Hand-over after the visit to the server-room operator

They run closed racks of eight servers each and want one local console per rack: a 19-inch drawer with folding screen, keyboard and touchpad, plus the switch that connects it to any of the eight. A technician opens it from the cold aisle, works standing for a few minutes, and shuts it. We expect 3,000 a year.

**Fit**
- One rack unit, 44.45 mm. Front hole columns are 465.1 mm apart; the body must pass a 450 mm opening. Rear posts stand 660 to 750 mm behind the front ones.
- The door allows 70 mm in front of the rack face. Behind it, 600 mm at most, not counting leads or whatever reaches the rear posts.
- 13 kg at most, without the mains adapter.

**Use**
- Picture 1366 x 768, at least 420 mm diagonal. The screen must lean back to 105° under equipment with a flush front, and stay at any angle it is left.
- Number pad, and letter keys at least 16 mm apart. Server choice and a USB type A socket at the front.
- Shut, drawer and screen stay locked while the rack is wheeled about. One hand frees them, with under 30 N.
- Open, the drawer stays out while someone types, and takes 100 N of leaning hands at its front edge.

**Connections**
- Eight 15-pin D-sub ports carrying VGA and USB, with 4-40 screws 25 mm apart.
- 12 V from an outside adapter, 5.5 x 2.1 mm barrel plug, centre positive, 35 W at most.
- If the switching electronics fail, they are changed from the hot aisle without tools, with the console still in the rack.

**Surroundings**
- Dry indoor air with fine dust, which must not settle between glass and picture. No leads may hang into the unit below.
- Emissions to EN 55032 Class A.

---

**Getting a screen and a keyboard into 44.45 mm**

Height rules everything, so I start with the slides. Laid flat under the drawer they would add 12.7 mm to a closed stack of about 41 mm, and 53.7 mm is too much. They go at the sides. The frame's channels stand 439 mm apart inside, and two slides leave 413.6 mm for the tray. An 18.5-inch panel is 430.4 mm wide and cannot go between them, so the lid lies above the slides and may be 436 mm wide.

Measured from the frame's underside, the tray starts at 1 mm, its deck is at 16, and the lid rests on ledges at 23 and ends at 42. The frame's covers end at 43.5. The lid's 19 mm hold a 1 mm bezel, 1 mm tape, 2 mm glass, a 1 mm dust strip, the 10 mm panel, 3 mm of air and a 1 mm back shell. The keyboard's caps end at 17.5, which leaves 5.5 mm under the bezel.

I dimension the drawer standing 38 mm out of its home, so its lengthwise positions shift back by 38 when it is shut.

**Where the switch lives**

Electronics in the tray would save depth, but then eight server leads travel with the drawer and nobody can change the board from behind. I put the switch board in a galvanised tray at the rear. It runs on the channels' top flanges, finds two 4 mm guide pins and docks on a floating 25-pin D-sub in a cross-beam. Two captive thumb screws hold it. The rack's earth lead and the supply cord's clip sit on its back under knurled M4 thumb nuts, because hexagon nuts would ask for a spanner before the module could leave. Only a video and power loom, a tray lead and their earth cores now follow the drawer.

A loose loop of these would sag into the unit below, so they lie in a bought cable chain, 10 x 15 mm, which folds sideways at R20. Its two runs are 36 mm apart, 46 mm over their width, in a bay 50 mm deep.

**How far out, how far back**

The lid's tip is 393 mm from the hinge axis. I want it free of flush equipment right up to a hinge stop at 120°, where the tip reaches about 195 mm back. At home the axis is 334 mm behind the rack face, so the stroke must exceed 529 mm. A 508 mm slide with 508 mm travel would let the lid strike at about 116°. I order it with an inch of over-travel: 533 mm, which puts the axis 199 mm out.

The lid weighs about 4.2 kg with its centre some 195 mm up: 4.2 x 9.81 x 0.195 = 8.0 N m when level. Two friction hinges of 6.5 N m give 13. A fifth under rating and a fifth worn, that is 13 x 0.8 x 0.8 = 8.3 N m.

**Leaning hands**

Right out, the front edge is about 580 mm before the rack face. With 100 N there, and roughly 8 kg of drawer and lid centred some 300 mm out, the frame sees 100 x 0.58 + 80 x 0.30 = 82 N m. Front ears alone, 19 mm high, would carry this as 82,000 / 19 / 2, or 2.2 kN of push and pull each. So the channels run the full depth and hand over to two rear brackets.

Each bracket is a 19 x 3 mm S235 bar sliding between the slide's top and the module's track, for posts from 660 to 750 mm. At 750 mm each holds 82,000 / 750 / 2 = 55 N, and bends at 55 x 234 / 180 = 71 MPa where it leaves the channel.

The slides lock in both stages when right out. Their catches are rated at 500 N. The pair's 20 kg, if rated at mid-length, is only 196 x 0.277 = 54 N m against the 82.

**One pull for two locks**

A centre hook between lid and tray would leave the drawer free to roll. Instead, two 5 mm stainless bolts spring sideways out of the lid into slots in strike plates on the frame. They stop the drawer from sliding and the lid from lifting. Each tip passes 3 mm beyond the strike's inner face.

An acetal release in the handle moves 8 mm toward the user. Its 25° ramps draw the bolts 8 x tan 25° = 3.7 mm, which clears the strikes by 0.7 mm. I estimate 10 N. Flares at the strikes' front edges press the bolts in when the drawer is pushed home.

**Making it at 3,000 a year**

Skins are 1 mm DC01, or galvanised DX51D for the module's tray; channels, strikes and bolt guides are 1.5 mm. All are laser cut and folded, so changes stay easy. That asks for one inside radius per thickness, reliefs where bends end, open corners and 0.3 mm a side between nested shells for powder. Clinch nuts give the thin sheet its threads, and welded posts keep screw heads off the deck's top and the bezel's face. Threads, countersinks and earth lands are masked, so the panels bond to each other.

Nose, handle, handle cover, touchpad frame and buttons are moulded in ABS, the release in acetal. They need draft and mostly 2 mm walls; handle and release each need a side core. Bolts are drawn bar, turned at the ends and cross-drilled. Key films are 0.254 mm polycarbonate, formed hot. Five circuit boards are etched and reflowed.

I buy slides, hinges, chain, keyboard, touchpad, panel, glass, video board, connectors and fasteners. The keyboard is 344 x 128 mm with keys 18.4 x 17.6 mm apart.

**Order of assembly**

Nose, USB board and touchpad go on the deck; port board and keyboard go in the pan. The port board's four leads are plugged in before deck and pan close. Hinge housing and slides follow.

In the lid, glass is taped to the bezel and the panel sprung between its flanges. The shell takes handle, guides, springs, release and bolts, then the loom is plugged in and the lid closed and hung. Leads are laid in the open chain and their contacts clicked into the dock plug on the beam. Channels, covers, module and rear brackets come last.

**Check against the brief**

- Rack unit: met, 43.5 mm high. Body: met, 448 mm over the tips of the lock bolts, its widest place behind the rack face. Hole columns: met, 465.1 mm. Rear posts 660 to 750 mm: met.
- In front of the rack: met, 59 mm at the handle. Behind: met, 531 mm to the thumb screws' ends.
- Mass: met, about 11.1 kg.
- Picture: met, 1366 x 768 and 470 mm diagonal.
- Lean: met, 120° under flush equipment.
- Lid stays put: to be tested with worn hinges, since 8.3 against 8.0 N m is too thin a margin to call met; if it sinks, stronger hinges must be ordered.
- Number pad and key spacing: met, the letter keys being 18.4 mm apart, in rows 17.6 mm apart. Server choice and front USB: laid out, but key switches and type A socket are still to be drawn on their boards.
- Locked shut: met in layout; wheeling is to be tested. One hand: met, as one release draws both bolts. Release under 30 N: estimated at 10, to be tested.
- Stays out: met by the catches' rating. 100 N at the front edge: not shown; heavier slides, or the maker's rating for 82 N m, must come before the test on the whole assembly.
- Eight ports: met. 12 V inlet: only its hole is drawn; the jack, centre positive, isn't in the model yet. Power: met, rated 30 W, with about 20 W drawn.
- Change from the rear without tools: met, as the module's two thumb screws and the thumb nuts on cord clip and earth lead all undo by hand. The earth lead's contact under a nut tightened by hand is to be tested.
- No hanging leads: the chain that carries them runs 2.5 mm above the frame's underside; right out it spans 576 mm unsupported, so its sag is to be worked out and tested, and a support added if it exceeds 2.5 mm. Dust: foam closes the glass on all sides; to be tested.
- EN 55032 Class A: to be tested.

Some weak spots stay open. Equipment above with a 35 mm deep front limits the lid to about 115° and covers most of the grip, which lies 9 to 38 mm before the rack face; the operator must say what will stand there. Sending the drawer home means pressing a catch on each side. Docking may take 83 N and push the beam about 0.4 mm, an estimate still to be measured. Nothing is sealed against a spilt drink.

design.py (build123d, millimetres) builds the pieces and their assembly, and ends with product, the parts list, where each made piece names the folder of its shop programs. Its other words: bodies: what moves as one, the first standing still; joins: how the copies of a body hold; joints: a tree, each at 0 in the pose drawn; holds_by: the pair that keeps a setting, or hand, or load; stops: copies that meet at the end of a range; loops: pins that close a linkage; followers: pushed along until they touch; springs: their two ends; cables: drawn only; order: each copy with the way it comes from, and how far; show: about six seconds of the product at work; stands: false if it is held, hung or bolted down; mounted: what a wall, door or bench holds; comes_out: pulls right out; bends: pressed aside as the other moves; carries: the load of its use; yearly: how many are made in a year; spec: the ratings, loads, sizes and flows of such a product; tools: tool points with their payload. Part 1 of 3:

FILE: design.py
"""19-inch 1U console drawer: LCD lid, keyboard tray on ball slides, 8-port KVM module."""
from math import asin, atan2, cos, degrees, radians, tan

from build123d import *


X, Y, Z = Vector(1, 0, 0), Vector(0, 1, 0), Vector(0, 0, 1)
SIDES = (-1, 1)
T, THICK, BAR = 1.0, 1.5, 3  # steel skins; channels, strikes and lock brackets; rear brackets. Each bends at an inside radius of its thickness
GAP = 0.3  # a side between nested shells, for their powder and the brake's scatter
WALL, PCB, FILM = 2.0, 1.6, 0.254
M3, CLEAR, SINK, NUT_HOLE, BOARD_HOLE, SMALL_HOLE, STUD_D = 3, 3.4, 4.8, 4.2, 3.2, 2.4, 4
CLIP_D, CLIP_T, CLIP_X, TOOTHED_T, LUG_T, LUG_L = 7, 1.2, 11.5, 0.5, 0.75, 17  # cable clips and earth lugs

# Frame. The ears' front is y = 0. The mains adapter and the server leads are left out
TOP, RACK_W, RACK_HOLES, RACK_PITCH, EAR_H, EAR_HOLE_Z = 43.5, 482.6, 465.1, 15.875, 19, 6  # rack 19, 1U
FLOOR = 1  # the undersides of tray, beam and module keep clear of the unit below
CHANNEL_X, CHANNEL_H, LIP, STEP_Y = 219.5, 22, 7.5, 323
BODY_X = CHANNEL_X + THICK
COVER_X = BODY_X + GAP + T
BEAM_Y0, TAB_Y, SEAM_Y, MODULE_Y1 = 349, 363, 385, 517
TAB_X, HOOD_Z = 209, 22
SIDE_SCREW_Z = 25.5  # the nuts of these screws stand above the slides
BEAM_Z, DOCK_X, DOCK_Y, REAR_Y = TOP - 2 * T, 205.5, 399, MODULE_Y1 - T  # the beam's top and its wall; the channels' ends
BEAM_LIP_X, BEAM_LIP_Y, BEAM_LIP = 205, 358, 10  # the lip keeps the beam from twisting as the module docks
TRACK_X, TRACK_Z, MODULE_X, MODULE_Y0, GUIDE_PIN_D = 203.5, 41, 202.5, 404, 4  # the module slides on the channels' top flanges
BRACKET_X, BRACKET_H, BRACKET_Z, POST_Y = 212.8, 19, EAR_HOLE_Z + 1.5 * RACK_PITCH, 660  # they draw out for rear posts 660 to 750 behind the ears
SWITCH_BOARD, SWITCH_POST, DSUB_H, DSUB_FLANGE = (392, 110.6), 16, 12.6, 0.4
SWITCH_BOARD_AT = Vector(0, REAR_Y - DSUB_FLANGE - SWITCH_BOARD[1] / 2, FLOOR + SWITCH_POST)
SWITCH_HOLES = [(x, y) for x in (-188, 0, 188) for y in (-45, 5)]
PORT_XS, JACK_X, LINK_X = [40 * i - 110 for i in range(8)], -170, -50  # 15-pin D-sub ports, 5.5 x 2.1 inlet, 25-pin D-sub dock
PORT_Z = SWITCH_BOARD_AT.Z + PCB + DSUB_H / 2
JACK_SCREW_X, DOCK_SCREW_X, JACK_SCREW_D = 12.5, 23.52, 2.84  # D-sub shell sizes E and B; 4-40 UNC

# Slides and cable chain
SLIDE_H, SLIDE_W, SLIDE_L, SLIDE_T, SLIDE_Y = 20, 12.7, 508, 1.2, 3  # a 20-inch slide with an inch of over-travel, punched to order
SLIDE_Z = SLIDE_H / 2
OUT, STROKE = 38, 533  # the tray stands OUT in front of its home; right out, the lid clears the units above it up to its stop
HALF = STROKE / 2
CHANNEL_SCREW_YS, TAIL_SCREW_YS, DECK_SCREW_YS, HINGE_SCREW_YS = (41, 332), (SEAM_Y - 7.5, 490), (-16, 100, 172), (250, 302)
CHAIN_W, CHAIN_H, CHAIN_PITCH, CHAIN_TURN = 10, 15, 15, 45  # a link turns so far: the chain folds at R20
CHAIN_LINKS, CHAIN_START = (22, 1, 1, 1, 16), Vector(-155, DOCK_Y - 7.5, FLOOR + T)  # rear run, knee, front run
CHAIN_HOLES, INSERT_D, CHAIN_WAY = (-12, -22), 4, (4, 12)  # the leads run between these heights


def chain_pins(opening, start=Location()):
    """Where each run or link starts, and where the last one ends. The nearer to the tray a pin of the knee is, the more it opens."""
    pins = [start]
    for k, links in enumerate(CHAIN_LINKS, 2):
        pins.append(pins[-1] * Pos(links * CHAIN_PITCH, 0) * Rot(0, 0, k * opening - CHAIN_TURN))
    return pins


CHAIN_END = CHAIN_START + chain_pins(0)[-1].position - OUT * Y

# Tray
TRAY_X, TRAY_Y0, TRAY_Y1 = CHANNEL_X - SLIDE_W, -34, 309
INNER_X = TRAY_X - T
DECK_Z, LEDGE_Z, LEDGE_X = 16, 23, 213
FRONT_W, ARCH_RISE = 437, 26  # nose and handle share one arch
ARCH_R = (FRONT_W**2 / 4 + ARCH_RISE**2) / (2 * ARCH_RISE)
NOSE_Y, NOSE_END, NOSE_Z, BELLY_R, RECESS_W, RECESS_Y = -38, 26, 2.5, 165, 138, -75
USB_X, USB_Z, USB_HOLES = -184, 11.2, [(-13, 14), (13, 14)]  # the socket hangs under its board
USB_BOARD, USB_BOARD_AT, USB_PLUG = (56, 18), (-11, 14), (-32, 23)  # from the middle of the socket's opening
LEAD_X, LEAD_Z, LEAD_HOLE = -146, 9, 8  # the USB lead leaves the nose
USB_LEAN = asin(USB_X / ARCH_R)
USB_AT = Location((USB_X, NOSE_Y - NOSE_END - ARCH_RISE + ARCH_R * (1 - cos(USB_LEAN)), 0), (0, 0, degrees(USB_LEAN)))
KEYBOARD, KEYBOARD_Y, KEY_X, KEY_Y = (344, 128), 123.5, 18.4, 17.6
PAD_AT, PAD_FRAME, PAD_WINDOW, PAD, PAD_Y = Vector(-47, 6, DECK_Z), (81, 73), (72, 66), (63, 43), 8
BUTTON, BUTTON_PLACES, BUTTON_BOARD_Z = (30, 8.8), [(-16, -26), (16, -26)], -8.3
SWITCH_H, CLICK, PAD_FLOOR = 7.3, 0.25, -4  # the buttons' switches, and the underside of the touchpad's frame
BUTTON_BOARD, BUTTON_BOARD_Y, BUTTON_HOLES = (66, 26), -18, [(-28, -17), (28, -17)]
PORT_PANEL, PORT_AT, PORT_BOARD, PORT_POST = (344, 48), Vector(0, 231, 0), (340, 44), 7
PORT_BOARD_AT = PORT_AT + Z * (FLOOR + PORT_POST)
PORT_KEYS = [(x, y) for y in (7, -7) for x in (*(72 + 15 * i for i in range(5)), 152)]
LAMP_WINDOW, LAMP_X = (140, 32), -93
LAMPS = [(LAMP_X + 16 * (i - 3.5), y) for y in (7, -7) for i in range(8)]  # selected and on line
PORT_HOLES = [(-163, 0), (-15, 0), *((x, y) for x in (80, 143) for y in (-17.5, 17.5))]
PORT_PLUGS = {"link": (-150, 22), "keyboard": (-110, -22), "touchpad": (-130, -22), "front": (-150, -22)}
HINGE_Y, HINGE_Z, HINGE_T, OPEN, MOST_OPEN = 296, 32, 3, 105, 120
FOOT_Y = HINGE_SCREW_YS[0] - 6  # the hinges' feet reach so far under the deck
HOUSING_Y0, HOUSING_Y1, HOUSING_Z, NOTCH = HINGE_Y - 14, TRAY_Y1 + T, 40.5, (-142, -79)
DUCT, LOOM_NOTCH = (-182, CHAIN_END.X + 10), (-180, -158)  # the pan's tab for the chain; the leads' way into the housing

# Lid, about the hinge's axis: y runs up the lid, z out of the screen
LID_AT = Location((0, HINGE_Y, HINGE_Z), (180 - OPEN, 0, 0))
LID_X, LID_Y0, LID_Y1, FACE, BACK = 218, 17, 340, HINGE_Z - LEDGE_Z, -10
BEZEL_X = LID_X - T - GAP
TONGUE, TONGUE_Y = (NOTCH[0] + 2.5, NOTCH[1] - 2.5), -7
SCREEN, SCREEN_Y, GLASS, TAPE, TAPE_W = (413, 234), 189, (426, 247, 2), 1, 5  # the window opens round an active area of 409.8 x 230.4
PANEL = (430.4, 254.6, 10)  # 18.5-inch module
PANEL_Z = FACE - T - 2 * TAPE - GLASS[2]
SIDE_SCREW_YS, LEAF_HOLES = (35, SCREEN_Y, 313), [(208, 27), (208, 44)]
MENU, MENU_AT, LID_POST = (111, 22), Vector(-24, 39, 0), 6.5
MENU_PANEL, MENU_PLATE = (MENU[0] - 2 * GAP, MENU[1] - 2 * GAP), (MENU[0] + 8, MENU[1] + 17)
MENU_KEYS = [(x, 2.5) for x in (*(15 * i - 41 for i in range(5)), 38)]
MENU_BOARD, MENU_HOLES, MENU_PLUG = (136, 26), [(-63.5, 0), (63.5, 0)], (-50, 13)
VIDEO_BOARD, VIDEO_AT, VIDEO_HOLES = (96, 32), Vector(-145, 41.5, 0), [(-43, -11), (43, 11)]
HANDLE_END, HANDLE_Z, CROWN_R, GRIP_W, GRIP_RIM = 27, 14, 130, 160, 21
HANDLE_HOLES = [(0, 46), *((s * x, y) for s in SIDES for x, y in ((83.5, 40), (209, 15)))]
HANDLE_AT = Pos(0, LID_Y1)
TIE_XS, TIE_Z, PILOT = (-200, -95, 95, 200), -3, 2.4  # screws through the shell's top flange take the handle's leverage
BOLT_D, BOLT_Y, BOLT_TIP = 5, 326, 224
TRAVEL, RAMP = 8, 25  # the release's; its ramps are flat enough to draw bolts that the strikes still press on
THROW = TRAVEL * tan(radians(RAMP))
GUIDE_X, GUIDE_W, GUIDE_SCREW_XS, PIN_X, PIN_D, PIN_L = (8, 211), 11, (60, 202), 30.5, 2, 16
BUSH_HOLE, BUSH_RIM = 6.2, 0.6
BOLT_L, BOLT_R, BOLT_CHAMFER = BOLT_TIP - GUIDE_X[0] + 2, 1.5, 0.4
BOLT_PIN_AT = PIN_X - BOLT_TIP + BOLT_L
SPRING_X = GUIDE_X[0] + THICK + BUSH_RIM
SPRING_D, SPRING_WIRE, SPRING_FREE, SPRING_L = 6.8, 0.6, 28, PIN_X - PIN_D / 2 - 1 - SPRING_X
RELEASE_W, RELEASE_Z, RELEASE_T, PADDLE_Y, RELEASE_TIP = 68, 5.3, 2.5, 20, 30
FORK_X, FORK_Y, FORK_Z = 52, BOLT_Y - LID_Y1 + 3.5, (-7.1, -4.8)  # its lower prongs
RELEASE_NOTCHES = [(RELEASE_W / 2 + 0.3, (-1, 5)), (RELEASE_TIP / 2 + 0.3, (PADDLE_Y + 9, PADDLE_Y + 17))]  # it runs in these, in the grip's walls
STRIKE_Y, STRIKE_FLARE = HINGE_Y + OUT - BOLT_Y, 25
STRIKE_HOLES = [(12, 13), (19, 8)]


def facing(point, normal, toward=None):
    return Plane(point, x_dir=toward, z_dir=normal).location


def inside(places, depth):
    """Where the nuts sit, so deep behind the heads of these screws."""
    return [at * Pos(0, 0, -depth) * Rot(180, 0, 0) for at in places]


def spots(middle, holes, z, normal):
    return [facing((middle.X + x, middle.Y + y, z), normal) for x, y in holes]


# Screws: the face under each head, and the way the head looks
CHANNEL_SCREWS = [facing((s * BODY_X, y, SLIDE_Z), s * X) for s in SIDES for y in CHANNEL_SCREW_YS]
STRIKE_SCREWS = [facing((s * (BODY_X + THICK), y, z), s * X) for s in SIDES for y, z in STRIKE_HOLES]
TAIL_SCREWS = [facing((s * BODY_X, y, SLIDE_Z), s * X) for s in SIDES for y in TAIL_SCREW_YS]
BEAM_SCREWS = [facing((s * BODY_X, TAIL_SCREW_YS[0], z), s * X) for s in SIDES for z in (SIDE_SCREW_Z, 35)]
HOOD_SCREWS = [facing((s * 213.5, BEAM_Y0 + 7, TOP), Z) for s in SIDES]
TOP_SCREWS = [facing((s * 212, y, TOP), Z) for s in SIDES for y in (SEAM_Y + 25, MODULE_Y1 - 14)]
SEAM_SCREWS, CORNER_SCREWS = ([facing((s * COVER_X, y, SIDE_SCREW_Z), s * X) for s in SIDES] for y in (SEAM_Y + 7, MODULE_Y1 - 9))
DOCK_SCREWS = [facing((LINK_X + s * DOCK_SCREW_X, DOCK_Y, PORT_Z), Y) for s in SIDES]
GUIDE_PINS = [facing((s * 194, DOCK_Y, 8), Y) for s in SIDES]
BEAM_NUTS = inside(BEAM_SCREWS, THICK + T) + inside(SEAM_SCREWS, COVER_X - CHANNEL_X + T) + inside(GUIDE_PINS, T)
THUMB_SCREWS = [facing((s * 212.5, MODULE_Y1, SLIDE_Z), Y) for s in SIDES]
JACK_SCREWS = [facing((x + s * JACK_SCREW_X, MODULE_Y1, PORT_Z), Y) for x in PORT_XS for s in SIDES]
SWITCH_POSTS = spots(SWITCH_BOARD_AT, SWITCH_HOLES, FLOOR, Z)
ANCHOR_SCREWS, CHAIN_SCREWS = (spots(end, [(x, 0) for x in CHAIN_HOLES], FLOOR, -Z) for end in (CHAIN_START, CHAIN_END))
DECK_SCREWS, HINGE_SCREWS = ([facing((s * (TRAY_X + SLIDE_T), y, SLIDE_Z), s * X) for s in SIDES for y in ys] for ys in (DECK_SCREW_YS, HINGE_SCREW_YS))
DECK_POST_ROWS = {-28: (-190, -100, 0, 100, 190), 45: (-160, -100, 15, 110), 198: (-85, 0, 85), 265: (-120, 0, 120)}
PAN_SCREWS = [facing((x, y, FLOOR), -Z) for y, xs in DECK_POST_ROWS.items() for x in xs]
NOSE_SCREWS = [facing((s * x, y, NOSE_Z + 2), -Z) for s in SIDES for x, y in ((100, -57), (208, -51))]
USB_SCREWS = [USB_AT * Pos(x, y, USB_Z + PCB) for x, y in USB_HOLES]
PORT_POSTS = spots(PORT_AT, PORT_HOLES, FLOOR, Z)
BUTTON_SCREWS = spots(PAD_AT, BUTTON_HOLES, DECK_Z + BUTTON_BOARD_Z - PCB, -Z)
FOOT_HOLE = (199, 8.5)
HOUSING_SCREWS = [facing((s * FOOT_HOLE[0], HINGE_Y + FOOT_HOLE[1], HOUSING_Z), Z) for s in SIDES]
REAR_SCREWS = [facing((x, HOUSING_Y1, 9), Y) for x in (-192, 0, 170)]
SIDE_SCREWS, PANEL_SCREWS = ([facing((s * LID_X, y, 0), s * X) for s in SIDES for y in ys] for ys in (SIDE_SCREW_YS[:1], SIDE_SCREW_YS[1:]))
PANEL_WASHERS = [at * Pos(0, 0, PANEL[0] / 2 - LID_X) for at in PANEL_SCREWS]  # spacers between the panel and the bezel's flanges
LEAF_SCREWS = [facing((s * x, y, BACK), -Z) for s in SIDES for x, y in LEAF_HOLES]
GUIDE_SCREWS = [facing((s * x, BOLT_Y, BACK), -Z) for s in SIDES for x in GUIDE_SCREW_XS]
BACK_SCREWS = [facing((x, y, BACK), -Z) for y, xs in ((LID_Y1 - 5, (-140, 140)), (LID_Y0 + 5, (-170, 60, 170))) for x in xs]
LID_POSTS = spots(MENU_AT, MENU_HOLES, FACE - T, -Z) + spots(VIDEO_AT, VIDEO_HOLES, FACE - T, -Z)
HANDLE_SCREWS = spots(HANDLE_AT.position, HANDLE_HOLES, FACE + WALL, Z)
TIE_SCREWS = [facing((x, LID_Y1 - T, TIE_Z), -Y) for x in TIE_XS]
LEAD_GROMMET = facing((LEAD_X, NOSE_Y + 0.5, LEAD_Z), -Y)
RELIEF_D, LOOM_RELIEF = 7.5, facing((TONGUE[0], 1.5, 0), -X)

# Studs: the far face of the sheet, the way the stud points, and the way its lug or clip lies. The lands under the toothed washers are bare metal
EARTH_STUDS = [facing((-80, 386, BEAM_Z), -Z, -X), facing((sum(LOOM_NOTCH) / 2, CHAIN_END.Y + CLIP_X, FLOOR), Z, X),
               LID_AT * facing((-95, 8, BACK), Z, -X), facing((-184, REAR_Y, 10), Y)]  # beam, pan, lid, and the rack's earth on the module
CLIP_STUDS = [facing((-120, 380, BEAM_Z), -Z, -Y), facing((-112, CHAIN_END.Y + CLIP_X, FLOOR), Z, -Y), facing((-155, REAR_Y, 10), Y, X)]  # the chain's ends; the supply cord


def block(xs, ys, zs, mode=Mode.ADD):
    """A box between two values on each axis."""
    with Locations((min(xs), min(ys), min(zs))):
        Box(*(abs(b - a) for a, b in (xs, ys, zs)), align=Align.MIN, mode=mode)


def flange(start, end, out, up, height, t=T):
    """A square bend and its leg. Its outside corner runs from start to end; the sheet comes in along out and leaves along up."""
    start, end = Vector(start), Vector(end)
    with BuildPart() as leg:
        with BuildSketch(Plane((start + end) / 2, x_dir=out, z_dir=out.cross(up))):
            with Locations((-2 * t, 2 * t)):
                Circle(2 * t)
                Circle(t, mode=Mode.SUBTRACT)
                Rectangle(2 * t, 2 * t, align=(Align.MIN, Align.MAX), mode=Mode.INTERSECT)
            with Locations((0, 2 * t)):
                Rectangle(t, height - 2 * t, align=(Align.MAX, Align.MIN))
        extrude(amount=(end - start).length / 2, both=True)
    add(leg.part)


def holes(places, d, depth=3.2):
    with Locations(*places):
        Hole(d / 2, depth)


def sunk(places, depth=3):
    with Locations(*places):
        CounterSinkHole(CLEAR / 2, SINK / 2, depth, 90)


def cylinder_x(x0, x1, d, y=0, z=0, mode=Mode.ADD):
    with Locations(((x0 + x1) / 2, y, z)):
        Cylinder(d / 2, abs(x1 - x0), rotation=(0, 90, 0), mode=mode)


def drafted(size, r, z0, z1, taper, at=(0, 0), mode=Mode.ADD):
    """A rounded rectangle that narrows from z0 to z1."""
    with BuildPart() as prism:
        with BuildSketch(Plane.XY.offset(z0)):
            with Locations(at):
                RectangleRounded(*size, r)
        extrude(amount=z1 - z0, taper=taper)
    add(prism.part, mode=mode)


def arch(end, inset=0.0, r=None):
    """The bowed outline of handle and nose: its straight edge on y = 0, so deep at its ends."""
    with BuildSketch() as outline:
        with Locations((0, end + ARCH_RISE - ARCH_R)):
            Circle(ARCH_R - inset, mode=Mode.ADD)
        with Locations((0, inset)):
            Rectangle(FRONT_W - 2 * inset, 100, align=(Align.CENTER, Align.MIN), mode=Mode.INTERSECT)
        if r:
            fillet(outline.vertices(), r)
    return outline.sketch


# ---------- Frame

def make_right_channel():
    """It runs on under the module's cover, and carries the slide, the module and the rear bracket."""
    bend = 2 * THICK
    end = REAR_Y - bend
    with BuildPart() as channel:
        with BuildSketch(Plane.YZ.offset(CHANNEL_X)) as web:
            Polygon((bend, 0), (end, 0), (end, TRACK_Z - bend), (SEAM_Y, TRACK_Z - bend), (SEAM_Y, TOP - bend), (TAB_Y, TOP - bend), (TAB_Y, TOP - T - bend),
                    (BEAM_Y0 - 2, TOP - T - bend), (BEAM_Y0 - 2, TOP), (STEP_Y, TOP), (STEP_Y, EAR_H), (bend, EAR_H), align=None)
            fillet(web.vertices().group_by(Axis.Y)[-1].sort_by(Axis.X)[0], 6)
            with Locations((STEP_Y - 1, EAR_H), (BEAM_Y0 - 1, TOP - T - bend), (TAB_Y - 1, TOP - T - bend)):
                SlotOverall(4, 2, rotation=90, mode=Mode.SUBTRACT)  # bend reliefs
        extrude(amount=THICK)
        flange((CHANNEL_X, 0, 0), (CHANNEL_X, 0, EAR_H), -Y, X, RACK_W / 2 - CHANNEL_X, THICK)
        flange((BODY_X, 5, CHANNEL_H), (BODY_X, STEP_Y - 2, CHANNEL_H), Z, -X, LIP, THICK)
        flange((BODY_X, BEAM_Y0, TOP - T), (BODY_X, TAB_Y - 2, TOP - T), Z, -X, BODY_X - TAB_X, THICK)
        flange((BODY_X, TAB_Y, TOP), (BODY_X, SEAM_Y, TOP), Z, -X, BODY_X - TAB_X, THICK)
        flange((BODY_X, MODULE_Y0 - 2, TRACK_Z), (BODY_X, end, TRACK_Z), Z, -X, BODY_X - TRACK_X, THICK)
        flange((BODY_X, REAR_Y, 0), (BODY_X, REAR_Y, SLIDE_H), Y, -X, BODY_X - DOCK_X, THICK)
        block((DOCK_X, BRACKET_X - 0.4), (REAR_Y - THICK, REAR_Y), (SLIDE_H, BRACKET_Z))  # keeps the rear bracket in
        fillet(channel.edges().filter_by(Axis.Y).group_by(Axis.X)[-1], 2)
        with BuildSketch(Plane.XZ):
            with Locations((RACK_HOLES / 2, EAR_HOLE_Z)):
                SlotOverall(13, 7)  # for an M6 rack screw
        extrude(amount=-THICK, mode=Mode.SUBTRACT)
        holes(CHANNEL_SCREWS, 4.5)
        holes(STRIKE_SCREWS + HOOD_SCREWS + TOP_SCREWS + CORNER_SCREWS + THUMB_SCREWS, NUT_HOLE, 4.1)
        holes(SEAM_SCREWS, CLEAR)
        sunk(BEAM_SCREWS + TAIL_SCREWS)
    return channel.part


def make_left_channel():
    return mirror(make_right_channel(), Plane.YZ)


def make_right_strike():
    """The bolt drops into its slot; the flared front edge, which is greased, leads it in."""
    with BuildPart() as strike:
        with BuildSketch(Plane.YZ.offset(BODY_X)) as plate:
            Polygon((4.5, 3), (24, 3), (24, 21), (15, 39), (1.5, 39), (1.5, 23), (4.5, 20), align=None)
            fillet(plate.vertices().filter_by_position(Axis.X, 10, 30), 2)
            with Locations((STRIKE_Y, HINGE_Z - 1)):
                SlotOverall(11.5, BOLT_D + 2, rotation=90, mode=Mode.SUBTRACT)
        extrude(amount=THICK)
        edge = strike.faces().sort_by(Axis.Y)[0]
        revolve(edge, Axis((BODY_X + 2 * THICK, 1.5, 0), Z), STRIKE_FLARE)
        extrude(strike.faces().filter_by(lambda f: f.normal_at().Y < -0.8 and f.normal_at().X > 0.3), 8)
        fillet(strike.faces().sort_by(Axis.Y)[0].edges().sort_by(SortBy.LENGTH)[:2], 2)
        sunk(STRIKE_SCREWS)
    return strike.part


def make_left_strike():
    return mirror(make_right_strike(), Plane.YZ)


def make_rear_bracket():
    """It slides between the slide's top and the channel's track, and holds the frame both up and down. Turned over, it is the left one."""
    with BuildPart() as bracket:
        block((BRACKET_X, BRACKET_X + BAR), (TAB_Y, POST_Y - BAR), (-BRACKET_H / 2, BRACKET_H / 2))
        flange((BRACKET_X, POST_Y + BAR, -BRACKET_H / 2), (BRACKET_X, POST_Y + BAR, BRACKET_H / 2), Y, X, 4 * BAR, BAR)
        with BuildSketch(Plane.XZ.offset(-POST_Y)):
            with Locations((RACK_HOLES / 2, 0)):
                RectangleRounded(RACK_W - RACK_HOLES, 27, 2)
                with GridLocations(0, RACK_PITCH, 1, 2):
                    SlotOverall(9, 6.5, mode=Mode.SUBTRACT)  # for M6 rack screws
        extrude(amount=-BAR)
    return bracket.part

def d_shape(size, ys, at=(0, 0), mode=Mode.ADD):
    """The outline of a D-sub shell, between two values of y."""
    with BuildPart() as prism:
        with BuildSketch(Plane.XZ.offset(-ys[0])) as outline:
            with Locations(at):
                Trapezoid(*size, 80, rotation=180)
            fillet(outline.vertices(), 2)
        extrude(amount=ys[0] - ys[1])
    add(prism.part, mode=mode)


def make_beam():
    """A C-section: the chain folds into it from the front, and the module docks on its wall."""
    half, y0, y1 = CHANNEL_X - 2 * T, TAB_Y + 1, DOCK_Y - 2 * T
    with BuildPart() as beam:
        block((-half, half), (y0, y1), (BEAM_Z - T, BEAM_Z))
        for s in SIDES:
            flange((s * CHANNEL_X, y0, BEAM_Z), (s * CHANNEL_X, y1, BEAM_Z), s * X, -Z, BEAM_Z - SLIDE_H - 0.5)
        flange((-DOCK_X, DOCK_Y, BEAM_Z), (DOCK_X, DOCK_Y, BEAM_Z), Y, -Z, BEAM_Z - FLOOR - 2 * T)
        flange((-DOCK_X, DOCK_Y, FLOOR), (DOCK_X, DOCK_Y, FLOOR), -Z, -Y, 16)
        block((-BEAM_LIP_X, BEAM_LIP_X), (BEAM_LIP_Y + 2 * T, y0), (BEAM_Z - T, BEAM_Z))
        flange((-BEAM_LIP_X, BEAM_LIP_Y, BEAM_Z), (BEAM_LIP_X, BEAM_LIP_Y, BEAM_Z), -Y, -Z, BEAM_LIP)
        d_shape((42, 10.6), (DOCK_Y - T, DOCK_Y), (LINK_X, PORT_Z), Mode.SUBTRACT)
        holes(BEAM_NUTS, NUT_HOLE)
        holes(DOCK_SCREWS, BOARD_HOLE)
        holes(EARTH_STUDS[:1] + CLIP_STUDS[:1], STUD_D)
        sunk(ANCHOR_SCREWS)
    return beam.part


def make_beam_cover():
    """Its front wall stops above the chain and the slides."""
    with BuildPart() as cover:
        block((-BODY_X, BODY_X), (BEAM_Y0 + 2 * T, TAB_Y - 0.5), (TOP - T, TOP))
        block((0.5 - TAB_X, TAB_X - 0.5), (TAB_Y - 0.5, SEAM_Y - 0.5), (TOP - T, TOP))
        flange((1 - TAB_X, BEAM_Y0, TOP), (TAB_X - 1, BEAM_Y0, TOP), -Y, -Z, TOP - HOOD_Z)
        sunk(HOOD_SCREWS)
    return cover.part


def make_module_base():
    """A tray of bare galvanised sheet, which earths the sockets' shells. It slides in from the rear, onto the beam's pins, until its ears meet the channels."""
    half, y0, y1, high = MODULE_X - 2 * T, MODULE_Y0 + 2 * T, MODULE_Y1 - 2 * T, TRACK_Z + 0.15 + T
    with BuildPart() as base:
        block((-half, half), (y0, y1), (FLOOR, FLOOR + T))
        flange((0.5 - half, MODULE_Y0, FLOOR), (half - 0.5, MODULE_Y0, FLOOR), -Y, Z, 12)
        flange((0.5 - half, MODULE_Y1, FLOOR), (half - 0.5, MODULE_Y1, FLOOR), Y, Z, high - FLOOR)
        for s in SIDES:
            flange((s * MODULE_X, y0 + 0.5, FLOOR), (s * MODULE_X, y1 - 0.5, FLOOR), s * X, Z, high - FLOOR - 2 * T)
            flange((s * (MODULE_X - T), y0 + 0.5, high), (s * (MODULE_X - T), y1 - 0.5, high), Z, s * X, 6.8)
            block((s * (half - 0.5), s * CHANNEL_X), (REAR_Y, MODULE_Y1), (SLIDE_Z - 5.5, SLIDE_Z + 8))
        fillet(base.edges().filter_by(Axis.Y).filter_by(lambda e: abs(e.center().X) > CHANNEL_X - 0.1), 2)
        for x in PORT_XS:
            d_shape((20, 11.4), (REAR_Y, MODULE_Y1), (x, PORT_Z), Mode.SUBTRACT)  # D-sub, shell size E
        holes(JACK_SCREWS, BOARD_HOLE)
        holes([facing((JACK_X, MODULE_Y1, PORT_Z), Y)], 10)
        holes(GUIDE_PINS, GUIDE_PIN_D + 0.5, 8)
        holes(THUMB_SCREWS, 5.5, 1.2)
        holes(EARTH_STUDS[-1:] + CLIP_STUDS[-1:], STUD_D)
        holes(SWITCH_POSTS, NUT_HOLE)
    return base.part


def make_module_cover():
    with BuildPart() as cover:
        block((2 * T - COVER_X, COVER_X - 2 * T), (SEAM_Y, MODULE_Y1), (TOP - T, TOP))
        for s in SIDES:
            flange((s * COVER_X, SEAM_Y, TOP), (s * COVER_X, MODULE_Y1, TOP), s * X, -Z, TOP - 0.5)
        sunk(TOP_SCREWS + SEAM_SCREWS + CORNER_SCREWS)
    return cover.part


def dsub_socket(screw_x, nose, depth):
    """It looks along y from its flange's face, and lies on the board; its contacts are left out"""
    with BuildPart() as socket:
        block((-screw_x - 3, screw_x + 3), (-depth, 0), (-DSUB_H / 2, DSUB_H / 2))
        d_shape((nose, 7.9), (0, 6))
        chamfer(socket.faces().sort_by(Axis.Y)[-1].edges(), 0.4)
        holes([facing((s * screw_x, 0, 0), Y) for s in SIDES], JACK_SCREW_D, 6)
    return socket.part


def make_dock_plug():
    """It floats on its two tapped bushes, inside the beam's wall; its contacts are left out"""
    with BuildPart() as plug:
        block((-DOCK_SCREW_X - 3, DOCK_SCREW_X + 3), (-0.8, 0), (-DSUB_H / 2, DSUB_H / 2))
        d_shape((40.5, 9.1), (-8, 6))
        d_shape((39.7, 8.3), (0, 6), mode=Mode.SUBTRACT)
        with Locations(*[facing((s * DOCK_SCREW_X, 0, 0), -Y) for s in SIDES]):
            Cylinder(2.8, 4.5, align=(Align.CENTER, Align.CENTER, Align.MIN))
            Hole(M3 / 2, 5)
    return plug.part


def bare_board(size, screws, middle=(0, 0), d=BOARD_HOLE):
    with BuildPart() as board:
        with BuildSketch():
            with Locations(middle):
                Rectangle(*size)
            with Locations(*screws):
                Circle(d / 2, mode=Mode.SUBTRACT)
        extrude(amount=PCB)
    return board.part


def make_switch_board():
    edge = SWITCH_BOARD[1] / 2 - 4.94  # the D-sub sockets' board locks
    locks = [(at.position.X, edge) for at in JACK_SCREWS] + [(at.position.X, -edge) for at in DOCK_SCREWS]
    return bare_board(SWITCH_BOARD, SWITCH_HOLES + locks)


# ---------- Slides: x = 0 is the channel's face, y = 0 the front end when shut

OUTER_STOP, MIDDLE_STOP = (28, 33), (3, 7)  # the next member's lug meets each after half the stroke
BALL_ROWS = [(x, s * z) for x, z in ((-7, 8.15), (-8.5, 5.65)) for s in SIDES]
OUTER_THREADS = [(y - SLIDE_Y, d) for ys, d in ((CHANNEL_SCREW_YS, 4), (TAIL_SCREW_YS, M3)) for y in ys]


def slide_member(height, web, lips, length, race=SLIDE_T):
    inward = SLIDE_T if lips > web else -SLIDE_T
    with BuildPart() as member:
        block((web, lips), (0, length), (-height / 2, height / 2))
        fillet(member.edges().filter_by(Axis.Y).filter_by_position(Axis.X, web - 0.1, web + 0.1), 1.5)
        block((web + inward, lips), (0, length), (race - height / 2, height / 2 - race), Mode.SUBTRACT)
    return member.part


def ball_rows(rows, d, y0, y1, mode):
    with Locations(*[(x, (y0 + y1) / 2, z) for x, z in rows]):
        Cylinder(d / 2, y1 - y0, rotation=(90, 0, 0), mode=mode)


def make_outer_member():
    with BuildPart() as member:
        add(slide_member(SLIDE_H, 0, -10, SLIDE_L))
        ball_rows(BALL_ROWS[:2], 2.1, 0, SLIDE_L, Mode.SUBTRACT)
        block((0, -8), (SLIDE_L - SLIDE_T, SLIDE_L), (-7, 7))  # back stop
        for s in SIDES:
            block((0, -2.8), OUTER_STOP, (3.5 * s, 5.5 * s))
        block((0, -SLIDE_T), (5, 20), (-6.6, 6.6), Mode.SUBTRACT)  # clears the strike's nuts
        for y, d in OUTER_THREADS:
            cylinder_x(0, -2.5, 6, y)
            cylinder_x(0, -2.5, d, y, mode=Mode.SUBTRACT)
        for y in DECK_SCREW_YS[1:] + HINGE_SCREW_YS:
            cylinder_x(0, -SLIDE_T, 7, y - SLIDE_Y, mode=Mode.SUBTRACT)  # for the screwdriver
    return member.part


def make_middle_member():
    with BuildPart() as member:
        add(slide_member(SLIDE_H - 3.5, -3, -11.5, SLIDE_L - SLIDE_T, 2.8))  # its races are rolled double
        ball_rows(BALL_ROWS[:2], 2, HALF + 10, SLIDE_L - 10, Mode.ADD)
        ball_rows(BALL_ROWS[2:], 2, 10, SLIDE_L - HALF - 10, Mode.ADD)
        block((-3, -9), (SLIDE_L - 2 * SLIDE_T, SLIDE_L - SLIDE_T), (-5, 5))  # back stop
        block((-3, -5.2), MIDDLE_STOP, (-3, 3))
        for s in SIDES:
            block((-1.6, -3), (OUTER_STOP[1] + HALF, OUTER_STOP[1] + HALF + 5), (3.5 * s, 5.5 * s))
        for y in DECK_SCREW_YS + HINGE_SCREW_YS:
            cylinder_x(-3, -5, 7, y + OUT - SLIDE_Y, mode=Mode.SUBTRACT)
    return member.part


def make_inner_member():
    with BuildPart() as member:
        add(slide_member(SLIDE_H - 10, -SLIDE_W, -6.2, SLIDE_L - 2 * SLIDE_T))
        block((-SLIDE_W, -4.4), (MIDDLE_STOP[1] + HALF, MIDDLE_STOP[1] + HALF + 5), (-2, 2))
        ball_rows(BALL_ROWS[2:], 2.1, 0, SLIDE_L, Mode.SUBTRACT)
        sunk([facing((SLIDE_T - SLIDE_W, y + OUT - SLIDE_Y, 0), X) for y in DECK_SCREW_YS + HINGE_SCREW_YS])
    return member.part


def make_slide_catch():
    """The lock-out: a spring leaf, riveted in the inner member. Right out it snaps in front of the middle member's stop, until a finger presses it in.
    The middle member has a pawl of its own, which the returning inner member lifts; it is left out"""
    web, tip, t = SLIDE_T - SLIDE_W, MIDDLE_STOP[0] + HALF - 0.3, 0.8
    with BuildPart() as catch:
        with BuildSketch():
            Polygon((web, tip - 44), (web + t, tip - 44), (web + t, tip - 36), (-4.4, tip), (-4.4 - t, tip), (web, tip - 36), align=None)
        extrude(amount=3.5, both=True)
    return catch.part


# ---------- Cable chain: it folds at its ends and at the four pins of its knee, and the runs between stay straight

def chain_bar(x0, x1, width, z0, z1, mode=Mode.ADD):
    with BuildPart() as bar:
        with BuildSketch(Plane.XY.offset(z0)):
            SlotCenterPoint(((x0 + x1) / 2, 0), (x1, 0), width)
        extrude(amount=z1 - z0)
    add(bar.part, mode=mode)


def chain_joint(x, fork):
    reach = CHAIN_PITCH / 2 - 0.5
    with Locations((x, 0, CHAIN_H / 2)):
        if fork:
            Cylinder(reach, CHAIN_H - 4, mode=Mode.SUBTRACT)
            Cylinder(2, CHAIN_H - 4)
        else:
            Cylinder(2.05, CHAIN_H, mode=Mode.SUBTRACT)
            with Locations((0, 0, CHAIN_H / 2), (0, 0, -CHAIN_H / 2)):
                Cylinder(reach, 4.2, mode=Mode.SUBTRACT)


def chain_run(links, forked=True):
    """So many links, with a tongue at their start, and a fork or a tongue at their end."""
    length = links * CHAIN_PITCH
    with BuildPart() as run:
        chain_bar(0, length, CHAIN_W, 0.5, CHAIN_H)
        chain_joint(0, False)
        chain_joint(length, forked)
        chain_bar(0, length, CHAIN_W + 0.2, *CHAIN_WAY, Mode.SUBTRACT)
        with BuildSketch(Plane.XY.offset(CHAIN_WAY[0])):
            with Locations((length / 2, 0)), GridLocations(CHAIN_PITCH, CHAIN_W - 1.2, links, 2):
                Rectangle(3, 1.2)  # cross bars
        extrude(amount=CHAIN_WAY[1] - CHAIN_WAY[0])
    return run.part


def make_chain_end():
    with BuildPart() as end:
        chain_bar(CHAIN_HOLES[1], 0, CHAIN_W, 0, CHAIN_H)
        chain_joint(0, True)
        chain_bar(-40, 0, CHAIN_W - 3, *CHAIN_WAY, Mode.SUBTRACT)
        holes([Pos(x, 0) for x in CHAIN_HOLES], INSERT_D, 5)
    return end.part


def chain_pose():
    """The knee opens until the chain reaches the tray."""
    span, low, high = CHAIN_END - CHAIN_START, 0, CHAIN_TURN / 5
    while high - low > 1e-8:
        opening = (low + high) / 2
        chord = chain_pins(opening)[-1].position
        low, high = (opening, high) if chord.length < span.length else (low, opening)
    return chain_pins(opening, Location(CHAIN_START, (0, 0, degrees(atan2(span.Y, span.X) - atan2(chord.Y, chord.X)))))


CHAIN_AT = chain_pose()


# ---------- Tray

def make_pan():
    half, y1, zs = TRAY_X - 2 * T, TRAY_Y1 - 2 * T, (FLOOR, FLOOR + T)
    with BuildPart() as pan:
        block((-half, half), (NOSE_Y + 2.5, y1), zs)
        flange((2 - half, NOSE_Y + 0.5, FLOOR), (half - 2, NOSE_Y + 0.5, FLOOR), -Y, Z, DECK_Z - T - FLOOR)  # carries the palm rest
        holes([LEAD_GROMMET], LEAD_HOLE)
        block((DUCT[0] + 2, DUCT[1] - 2), (y1, CHAIN_END.Y + CLIP_X + 8), zs)  # carries the chain's end, its clip and the earth stud
        for x in (DUCT[0] + 1, DUCT[1] - 1):
            block((x - 1, x + 1), (y1 - 1, y1), zs, Mode.SUBTRACT)  # bend reliefs
        for x0, x1 in ((2.5 - half, DUCT[0]), (DUCT[1], half - 2.5)):
            flange((x0, TRAY_Y1, FLOOR), (x1, TRAY_Y1, FLOOR), Y, Z, DECK_Z - T - FLOOR)
        for s in SIDES:
            flange((s * TRAY_X, TRAY_Y0, FLOOR), (s * TRAY_X, y1 - 0.5, FLOOR), s * X, Z, LEDGE_Z - 2 * T - FLOOR)
            flange((s * INNER_X, TRAY_Y0, LEDGE_Z), (s * INNER_X, y1 - 0.5, LEDGE_Z), Z, s * X, LEDGE_X - INNER_X)
        fillet(pan.edges().filter_by(Axis.Z).filter_by(lambda e: abs(e.center().X) > LEDGE_X - 0.1 or e.center().Y > CHAIN_END.Y), 2)
        holes(DECK_SCREWS + HINGE_SCREWS, CLEAR)
        holes(PORT_POSTS + REAR_SCREWS, NUT_HOLE)
        holes([EARTH_STUDS[1], CLIP_STUDS[1]], STUD_D)
        holes([Pos(s * KEYBOARD[0] / 3, KEYBOARD_Y) for s in SIDES], 12)  # to push a worn keyboard off its tape
        sunk(PAN_SCREWS + CHAIN_SCREWS)
    return pan.part


def nose_outline(inset=0.0, r=2.5):
    """The arch, with the recess in which fingers get under the handle."""
    edge = NOSE_Y - NOSE_END - ARCH_RISE + (RECESS_W / 2) ** 2 / (2 * ARCH_R)
    radius = (RECESS_W**2 / 4 + (RECESS_Y - edge) ** 2) / (2 * (RECESS_Y - edge))
    with BuildSketch() as outline:
        add(Pos(0, NOSE_Y) * Rot(0, 0, 180) * arch(NOSE_END, inset))
        with Locations((0, RECESS_Y - radius)):
            Circle(radius + inset, mode=Mode.SUBTRACT)
        fillet(outline.vertices(), r)
    return outline.sketch


def make_deck():
    side = INNER_X - GAP
    half = side - 2 * T
    with BuildPart() as deck:
        with BuildSketch(Plane.XY.offset(DECK_Z - T)):
            add(nose_outline())
            with Locations((0, NOSE_Y)):
                Rectangle(2 * half, HOUSING_Y0 - NOSE_Y, align=(Align.CENTER, Align.MIN))
                Rectangle(2 * (INNER_X - HINGE_T) - 1, TRAY_Y1 - 0.3 - NOSE_Y, align=(Align.CENTER, Align.MIN))  # between the hinges, on the pan's rear wall
            with Locations((0, FOOT_Y)):
                Rectangle(2 * INNER_X - 1, HOUSING_Y0 - FOOT_Y, align=(Align.CENTER, Align.MIN))  # over their feet
            with Locations((sum(LOOM_NOTCH) / 2, TRAY_Y1)):
                RectangleRounded(LOOM_NOTCH[1] - LOOM_NOTCH[0], 20, 3, mode=Mode.SUBTRACT)
            with Locations((0, KEYBOARD_Y)):
                RectangleRounded(KEYBOARD[0] + 1, KEYBOARD[1] + 1, 1.5, mode=Mode.SUBTRACT)
            with Locations((PAD_AT.X, PAD_AT.Y)):
                RectangleRounded(PAD_WINDOW[0] + 0.6, PAD_WINDOW[1] + 0.6, 2, mode=Mode.SUBTRACT)
            with Locations((0, PORT_AT.Y)):
                with Locations(*PORT_KEYS):
                    Circle(6, mode=Mode.SUBTRACT)
                with Locations(*LAMPS):
                    Circle(2, mode=Mode.SUBTRACT)
        extrude(amount=T)
        for s in SIDES:
            flange((s * side, TRAY_Y0, DECK_Z), (s * side, FOOT_Y - 2, DECK_Z), s * X, -Z, DECK_Z - FLOOR - 2.5)
        holes(DECK_SCREWS, NUT_HOLE, 3.6)
    return deck.part


def nose_body(inset):
    """The outline over a belly that rises toward the front, so far inside the skin."""
    with BuildPart() as body:
        for z, draft in ((DECK_Z - T, 0), (0, 1)):
            with BuildSketch(Plane.XY.offset(z)):
                add(nose_outline(inset + draft, 1 if inset else 2.5))
        loft(ruled=True)
        cylinder_x(-FRONT_W, FRONT_W, 2 * (BELLY_R - inset), NOSE_Y + 1, NOSE_Z + BELLY_R, Mode.INTERSECT)
        fillet(body.faces().sort_by(Axis.Z)[0].edges(), 0.6 if inset else 1.5)
    return body.part


def lead_notch():
    """Room for the USB lead's grommet"""
    with BuildPart() as notch:
        drafted((15, 9), 1, DECK_Z - T, 0, 3, (LEAD_X, NOSE_Y))
    return notch.part


def make_nose():
    with BuildPart() as cheeks:
        for s in SIDES:
            drafted((2.4, 5), 0.6, DECK_Z - T, NOSE_Z - 0.5, 1, (s * 9, 2.7))
    with BuildPart() as bosses:
        with Locations(*[(x, y, USB_Z) for x, y in USB_HOLES]):
            Cone(2.4, 2.2, 6.2, align=(Align.CENTER, Align.CENTER, Align.MAX))
    with BuildPart() as opening:
        drafted((15.6, 25), 0.3, NOSE_Z - 0.1, USB_Z + 0.2, 1, (0, 9))  # USB type A
    with BuildPart() as nose:
        add(nose_body(0))
        add(USB_AT * cheeks.part)
        add(nose_body(WALL), mode=Mode.SUBTRACT)
        add(USB_AT * bosses.part)
        with Locations(*NOSE_SCREWS):
            Cone(4.2, 4.4, WALL, align=(Align.CENTER, Align.CENTER, Align.MAX))  # seats for the deck's posts
        add(USB_AT * opening.part, mode=Mode.SUBTRACT)
        add(lead_notch(), mode=Mode.SUBTRACT)
        holes(USB_SCREWS, 1.75, 7)
        sunk(NOSE_SCREWS)
    return nose.part


def make_usb_board():
    return bare_board(USB_BOARD, USB_HOLES, USB_BOARD_AT, SMALL_HOLE)

def make_keyboard():
    """A low-profile keyboard with number pad; its keys move within the unit"""
    left, back, top = 4 - KEYBOARD[0] / 2, KEYBOARD[1] / 2 - 15, DECK_Z - 2 * T - FLOOR
    rows = ([1.25, *[1] * 12, 2], [1.75, *[1] * 12, 1.5], [2, *[1] * 12], [1.5, *[1] * 11, 2.75], [1.1, 1, 1, 1, 5, 1, 1, 1])
    main = 15.25 * KEY_X
    keys = [(left + i * main / 17, back, main / 17, 11) for i in range(17)]
    keys += [(left + sum(row[:i]) * KEY_X, back - 11 - j * KEY_Y, w * KEY_X, KEY_Y) for j, row in enumerate(rows) for i, w in enumerate(row)]
    keys += [(left + 14 * KEY_X, back - 10 - 2 * KEY_Y, 1.25 * KEY_X, KEY_Y + 1)]  # the foot of Enter
    keys += [(left + (12.1 + 1.05 * i) * KEY_X, back - 11 - 4 * KEY_Y - 13 * j, 1.05 * KEY_X, 13) for i, j in ((1, 0), (0, 1), (1, 1), (2, 1))]
    keys += [(left + main + 0.5 + i * KEY_X, back - j * 17.9, KEY_X * (2 if (i, j) == (1, 5) else 1), 17.9) for j in range(6) for i in range(3) if (i, j) != (2, 5)]
    with BuildPart() as keyboard:
        with BuildSketch():
            RectangleRounded(*KEYBOARD, 1)
        extrude(amount=top)
        with BuildSketch(Plane.XY.offset(top)):
            for x, y, w, h in keys:
                with Locations((x + w / 2, y - h / 2)):
                    Rectangle(w - 1, h - 0.9)
        extrude(amount=2.5, taper=15)
        holes([Pos(103 + 11 * i, back + 5, top) for i in range(3)], 2, 0.5)  # lock lamps
    return keyboard.part


def make_touchpad_frame():
    with BuildPart() as frame:
        drafted(PAD_FRAME, 4, 0, 1.2, 3)
        fillet(frame.edges().group_by(Axis.Z)[-1], 0.5)
        drafted(PAD_WINDOW, 2, 0, PAD_FLOOR, 1)
        with BuildSketch(Plane.XY.offset(PAD_FLOOR)):
            with Locations(*BUTTON_HOLES):
                Circle(2.5)
        extrude(amount=BUTTON_BOARD_Z - PAD_FLOOR, taper=1)
        add(touchpad_recess(), mode=Mode.SUBTRACT)
        holes([Pos(x, y, BUTTON_BOARD_Z) for x, y in BUTTON_HOLES], 1.75, 6)
    return frame.part


def touchpad_recess():
    with BuildPart() as recess:
        drafted((71, 64), 2.5, 1.2, -0.4, 35)
        drafted((PAD[0] + 3, PAD[1] + 3), 2, -0.4, -2.5, 30, (0, PAD_Y))
        drafted((PAD[0] - 16, PAD[1] - 16), 2, -2.5, PAD_FLOOR, 1, (0, PAD_Y))  # for the pad's chip and lead
        for at in BUTTON_PLACES:
            drafted((BUTTON[0] + 0.6, BUTTON[1] + 0.6), 1.3, -0.4, PAD_FLOOR, 1, at)
    return recess.part


def make_touchpad():
    with BuildPart() as pad:
        with BuildSketch():
            RectangleRounded(*PAD, 1)
        extrude(amount=0.8)
        block((-12, 12), (-8, 8), (-2, 0))
    return pad.part


def make_button():
    """It lies on its switch, whose top is z = 0, and its lips keep it under the frame"""
    lip = PAD_FLOOR - BUTTON_BOARD_Z - SWITCH_H - 0.3
    with BuildPart() as button:
        drafted(BUTTON, 1, lip, 1.2, 1)
        fillet(button.edges().group_by(Axis.Z)[-1], 0.5)
        drafted((BUTTON[0], BUTTON[1] + 2), 1, lip - 1, lip, 1)
        drafted((BUTTON[0] - 2, BUTTON[1] - 2), 0.8, lip - 1, 0, 1, mode=Mode.SUBTRACT)
        fillet(button.edges().filter_by_position(Axis.Z, -0.1, 0.1), 0.4)
    return button.part


def make_switch_body():
    with BuildPart() as body:
        block((-3, 3), (-3, 3), (0, 3.5))
        for y in (-2.25, 2.25):
            block((-4.5, 4.5), (y - 0.35, y + 0.35), (0, 0.3))
        holes([Pos(0, 0, 3.5)], 3.6, 1.3)
    return body.part


def make_switch_plunger():
    with BuildPart() as plunger:
        with Locations((0, 0, SWITCH_H)):
            Cylinder(1.75, SWITCH_H - 2.5, align=(Align.CENTER, Align.CENTER, Align.MAX))
    return plunger.part


def make_button_board():
    return bare_board(BUTTON_BOARD, BUTTON_HOLES, (0, BUTTON_BOARD_Y), SMALL_HOLE)


def make_port_board():
    return bare_board(PORT_BOARD, PORT_HOLES)


def embossing(keys, window, grow):
    """The domes of the keys and the raised lamp window, grown by so much."""
    with BuildPart() as domes:
        with Locations(*[(x, y, grow) for x, y in keys]):
            Cone(5.2 + grow / 3, 4 + grow / 3, 0.8, align=(Align.CENTER, Align.CENTER, Align.MIN))
        if window:
            drafted((LAMP_WINDOW[0] + grow / 2, LAMP_WINDOW[1] + grow / 2), 3, grow, grow + 0.4, 65, (LAMP_X, 0))
    return domes.part


def key_film(size, keys, window=False):
    with BuildPart() as film:
        Box(*size, FILM, align=(Align.CENTER, Align.CENTER, Align.MIN))
        add(embossing(keys, window, FILM))
        add(embossing(keys, window, 0), mode=Mode.SUBTRACT)
    return film.part


def make_port_key_film():
    return key_film(PORT_PANEL, PORT_KEYS, True)


def make_hinge_housing():
    half = INNER_X - GAP
    with BuildPart() as housing:
        block((-half, half), (HOUSING_Y0 + 2 * T, HOUSING_Y1 - 2 * T), (HOUSING_Z - T, HOUSING_Z))
        flange((-half, HOUSING_Y0, HOUSING_Z), (half, HOUSING_Y0, HOUSING_Z), -Y, -Z, HOUSING_Z - DECK_Z)
        flange((-half, HOUSING_Y1, HOUSING_Z), (half, HOUSING_Y1, HOUSING_Z), Y, -Z, HOUSING_Z - FLOOR - 2)
        block(NOTCH, (HOUSING_Y0, HOUSING_Y1), (HINGE_Z - 3, HOUSING_Z), Mode.SUBTRACT)
        block(NOTCH, (HOUSING_Y0, HINGE_Y), (0, HOUSING_Z), Mode.SUBTRACT)
        block(LOOM_NOTCH, (TRAY_Y1, HOUSING_Y1), (0, 26), Mode.SUBTRACT)
        block([CLIP_STUDS[1].position.X + 3 * s for s in SIDES], (TRAY_Y1, HOUSING_Y1), (0, 12), Mode.SUBTRACT)  # passes the clip's stud
        sunk(HOUSING_SCREWS + REAR_SCREWS)
    return housing.part


# ---------- Friction hinges with leaves to order, about their axis

LEAF_X, LEAF_R = (BEZEL_X - T - GAP - HINGE_T, BEZEL_X - T - GAP), 7
BASE_X, BASE_Y, BASE_TOP = (INNER_X - HINGE_T, INNER_X), 12.5, HOUSING_Z - T - HINGE_Z


def make_right_hinge_base():
    low, high = (Vector(along, -LEAF_R).rotate(Axis.Z, 180 - MOST_OPEN) for along in (3.5, 12))  # the leaf's back, with the lid right open
    with BuildPart() as base:
        block(BASE_X, (-BASE_Y, BASE_Y), (FLOOR + 2.5 - HINGE_Z, BASE_TOP))
        block((FOOT_HOLE[0] - 4.5, INNER_X), (5, 12), (BASE_TOP - HINGE_T, BASE_TOP))
        fillet(base.edges().filter_by(Axis.X).group_by(Axis.Z)[-1].sort_by(Axis.Y)[0], 4)
        block(BASE_X, (FOOT_Y - HINGE_Y, 0), (FLOOR + 2.5 - HINGE_Z, DECK_Z - T - 1.5 - HINGE_Z))  # foot
        cylinder_x(BASE_X[0] - 5, LEAF_X[1], 6)
        for k in range(3):
            cylinder_x(INNER_X + 2.2 * k + 0.4, INNER_X + 2.2 * k + 1.9, 12.5)  # disc springs and friction washers
        cylinder_x(INNER_X, LEAF_X[0], 10.5)
        cylinder_x(LEAF_X[1], LEAF_X[1] + 2, 11)
        with BuildSketch(Plane.YZ.offset(BASE_X[0])):
            RegularPolygon(5.75, 6)
        extrude(amount=-4)  # the lock nut
        with BuildSketch(Plane.YZ.offset(INNER_X)):
            Polygon(low, (low.X, -LEAF_R), (BASE_Y, -LEAF_R), (BASE_Y, high.Y), high, align=None)
        extrude(amount=LEAF_X[1] - INNER_X)  # the stop
        holes([Pos(*FOOT_HOLE, HOUSING_Z - HINGE_Z), *(facing((INNER_X, y - HINGE_Y, SLIDE_Z - HINGE_Z), X) for y in HINGE_SCREW_YS)], M3, 4)
    return base.part


def make_right_hinge_leaf():
    with BuildPart() as leaf:
        block(LEAF_X, (0, 50), (-LEAF_R, LEAF_R))
        cylinder_x(*LEAF_X, 2 * LEAF_R)
        block((LEAF_HOLES[0][0] - 4, LEAF_X[1]), (LID_Y0 + 1, 50), (BACK + T, BACK + T + HINGE_T))
        cylinder_x(LEAF_X[1], LEAF_X[1] + 0.2, 8, SIDE_SCREW_YS[0])  # a seat for the bezel's flange
        cylinder_x(*LEAF_X, 6.1, mode=Mode.SUBTRACT)
        holes(LEAF_SCREWS + SIDE_SCREWS, M3, 6)
    return leaf.part


def make_left_hinge_base():
    return mirror(make_right_hinge_base(), Plane.YZ)


def make_left_hinge_leaf():
    return mirror(make_right_hinge_leaf(), Plane.YZ)


# ---------- Lid

def make_bezel():
    """Its arched top is clamped between the handle and its cover."""
    half, y0 = BEZEL_X - 2 * T, LID_Y0 + 2 * T
    with BuildPart() as bezel:
        with BuildSketch(Plane.XY.offset(FACE - T)):
            with Locations((0, y0)):
                Rectangle(2 * half, LID_Y1 + 1 - y0, align=(Align.CENTER, Align.MIN))
            add(HANDLE_AT * arch(HANDLE_END, 0.3, 2))
            with Locations((sum(TONGUE) / 2, TONGUE_Y)):
                Rectangle(TONGUE[1] - TONGUE[0], y0 - TONGUE_Y, align=(Align.CENTER, Align.MIN))
            with Locations(*[(x, y0) for x in (TONGUE[0] - 1, TONGUE[1] + 1)]):
                Rectangle(2, 2, mode=Mode.SUBTRACT)  # bend reliefs
            with Locations((0, SCREEN_Y)):
                RectangleRounded(*SCREEN, 0.6, mode=Mode.SUBTRACT)
            with Locations(MENU_AT):
                RectangleRounded(*MENU, 1, mode=Mode.SUBTRACT)
        extrude(amount=T)
        foot = LEAF_HOLES[0][0] - 5  # the hinges' leaves come in beside the bottom flanges
        for x0, x1 in ((-foot, TONGUE[0] - 2), (TONGUE[1] + 2, foot)):
            flange((x0, LID_Y0, FACE), (x1, LID_Y0, FACE), -Y, -Z, FACE - BACK - T - 0.3)
        for s in SIDES:
            flange((s * BEZEL_X, y0, FACE), (s * BEZEL_X, LID_Y1 - 2, FACE), s * X, -Z, FACE - BACK - 2.5)
            block((s * half, s * LID_X), (BOLT_Y - 4, BOLT_Y + 4), (BACK, 4), Mode.SUBTRACT)
        holes(SIDE_SCREWS + PANEL_SCREWS + HANDLE_SCREWS, CLEAR)
    return bezel.part


def make_lid_shell():
    half, y1, high = LID_X - 2 * T, LID_Y1 - 2 * T, FACE - BACK - 1.5
    with BuildPart() as shell:
        block((-half, half), (LID_Y0, y1), (BACK, BACK + T))
        block((TONGUE[0] + 2 * T, TONGUE[1] - 2 * T), (TONGUE_Y + 2 * T, LID_Y0), (BACK, BACK + T))
        flange((2 - half, LID_Y1, BACK), (half - 2, LID_Y1, BACK), Y, Z, RELEASE_Z - 0.8 - BACK)
        flange((TONGUE[0] + 2.5, TONGUE_Y, BACK), (TONGUE[1] - 2.5, TONGUE_Y, BACK), -Y, Z, high + 0.3)
        for s, x in zip(SIDES, TONGUE):
            flange((s * LID_X, LID_Y0, BACK), (s * LID_X, y1 - 0.5, BACK), s * X, Z, high)
            block((s * (LID_X - T), s * LID_X), (y1 - 1, LID_Y1 - 0.3), (BACK + 3, BACK + high))  # closes the corner
            flange((x, TONGUE_Y + 2.5, BACK), (x, LID_Y0 - 2, BACK), s * X, Z, high + 0.3)
        cylinder_x(-LID_X, LID_X, BOLT_D + 1.5, BOLT_Y, mode=Mode.SUBTRACT)
        holes([LOOM_RELIEF], RELIEF_D)
        holes([LID_AT.inverse() * EARTH_STUDS[2]], STUD_D)
        holes(TIE_SCREWS, CLEAR, 1.5)
        sunk(SIDE_SCREWS + PANEL_SCREWS + LEAF_SCREWS + GUIDE_SCREWS + BACK_SCREWS)
    return shell.part
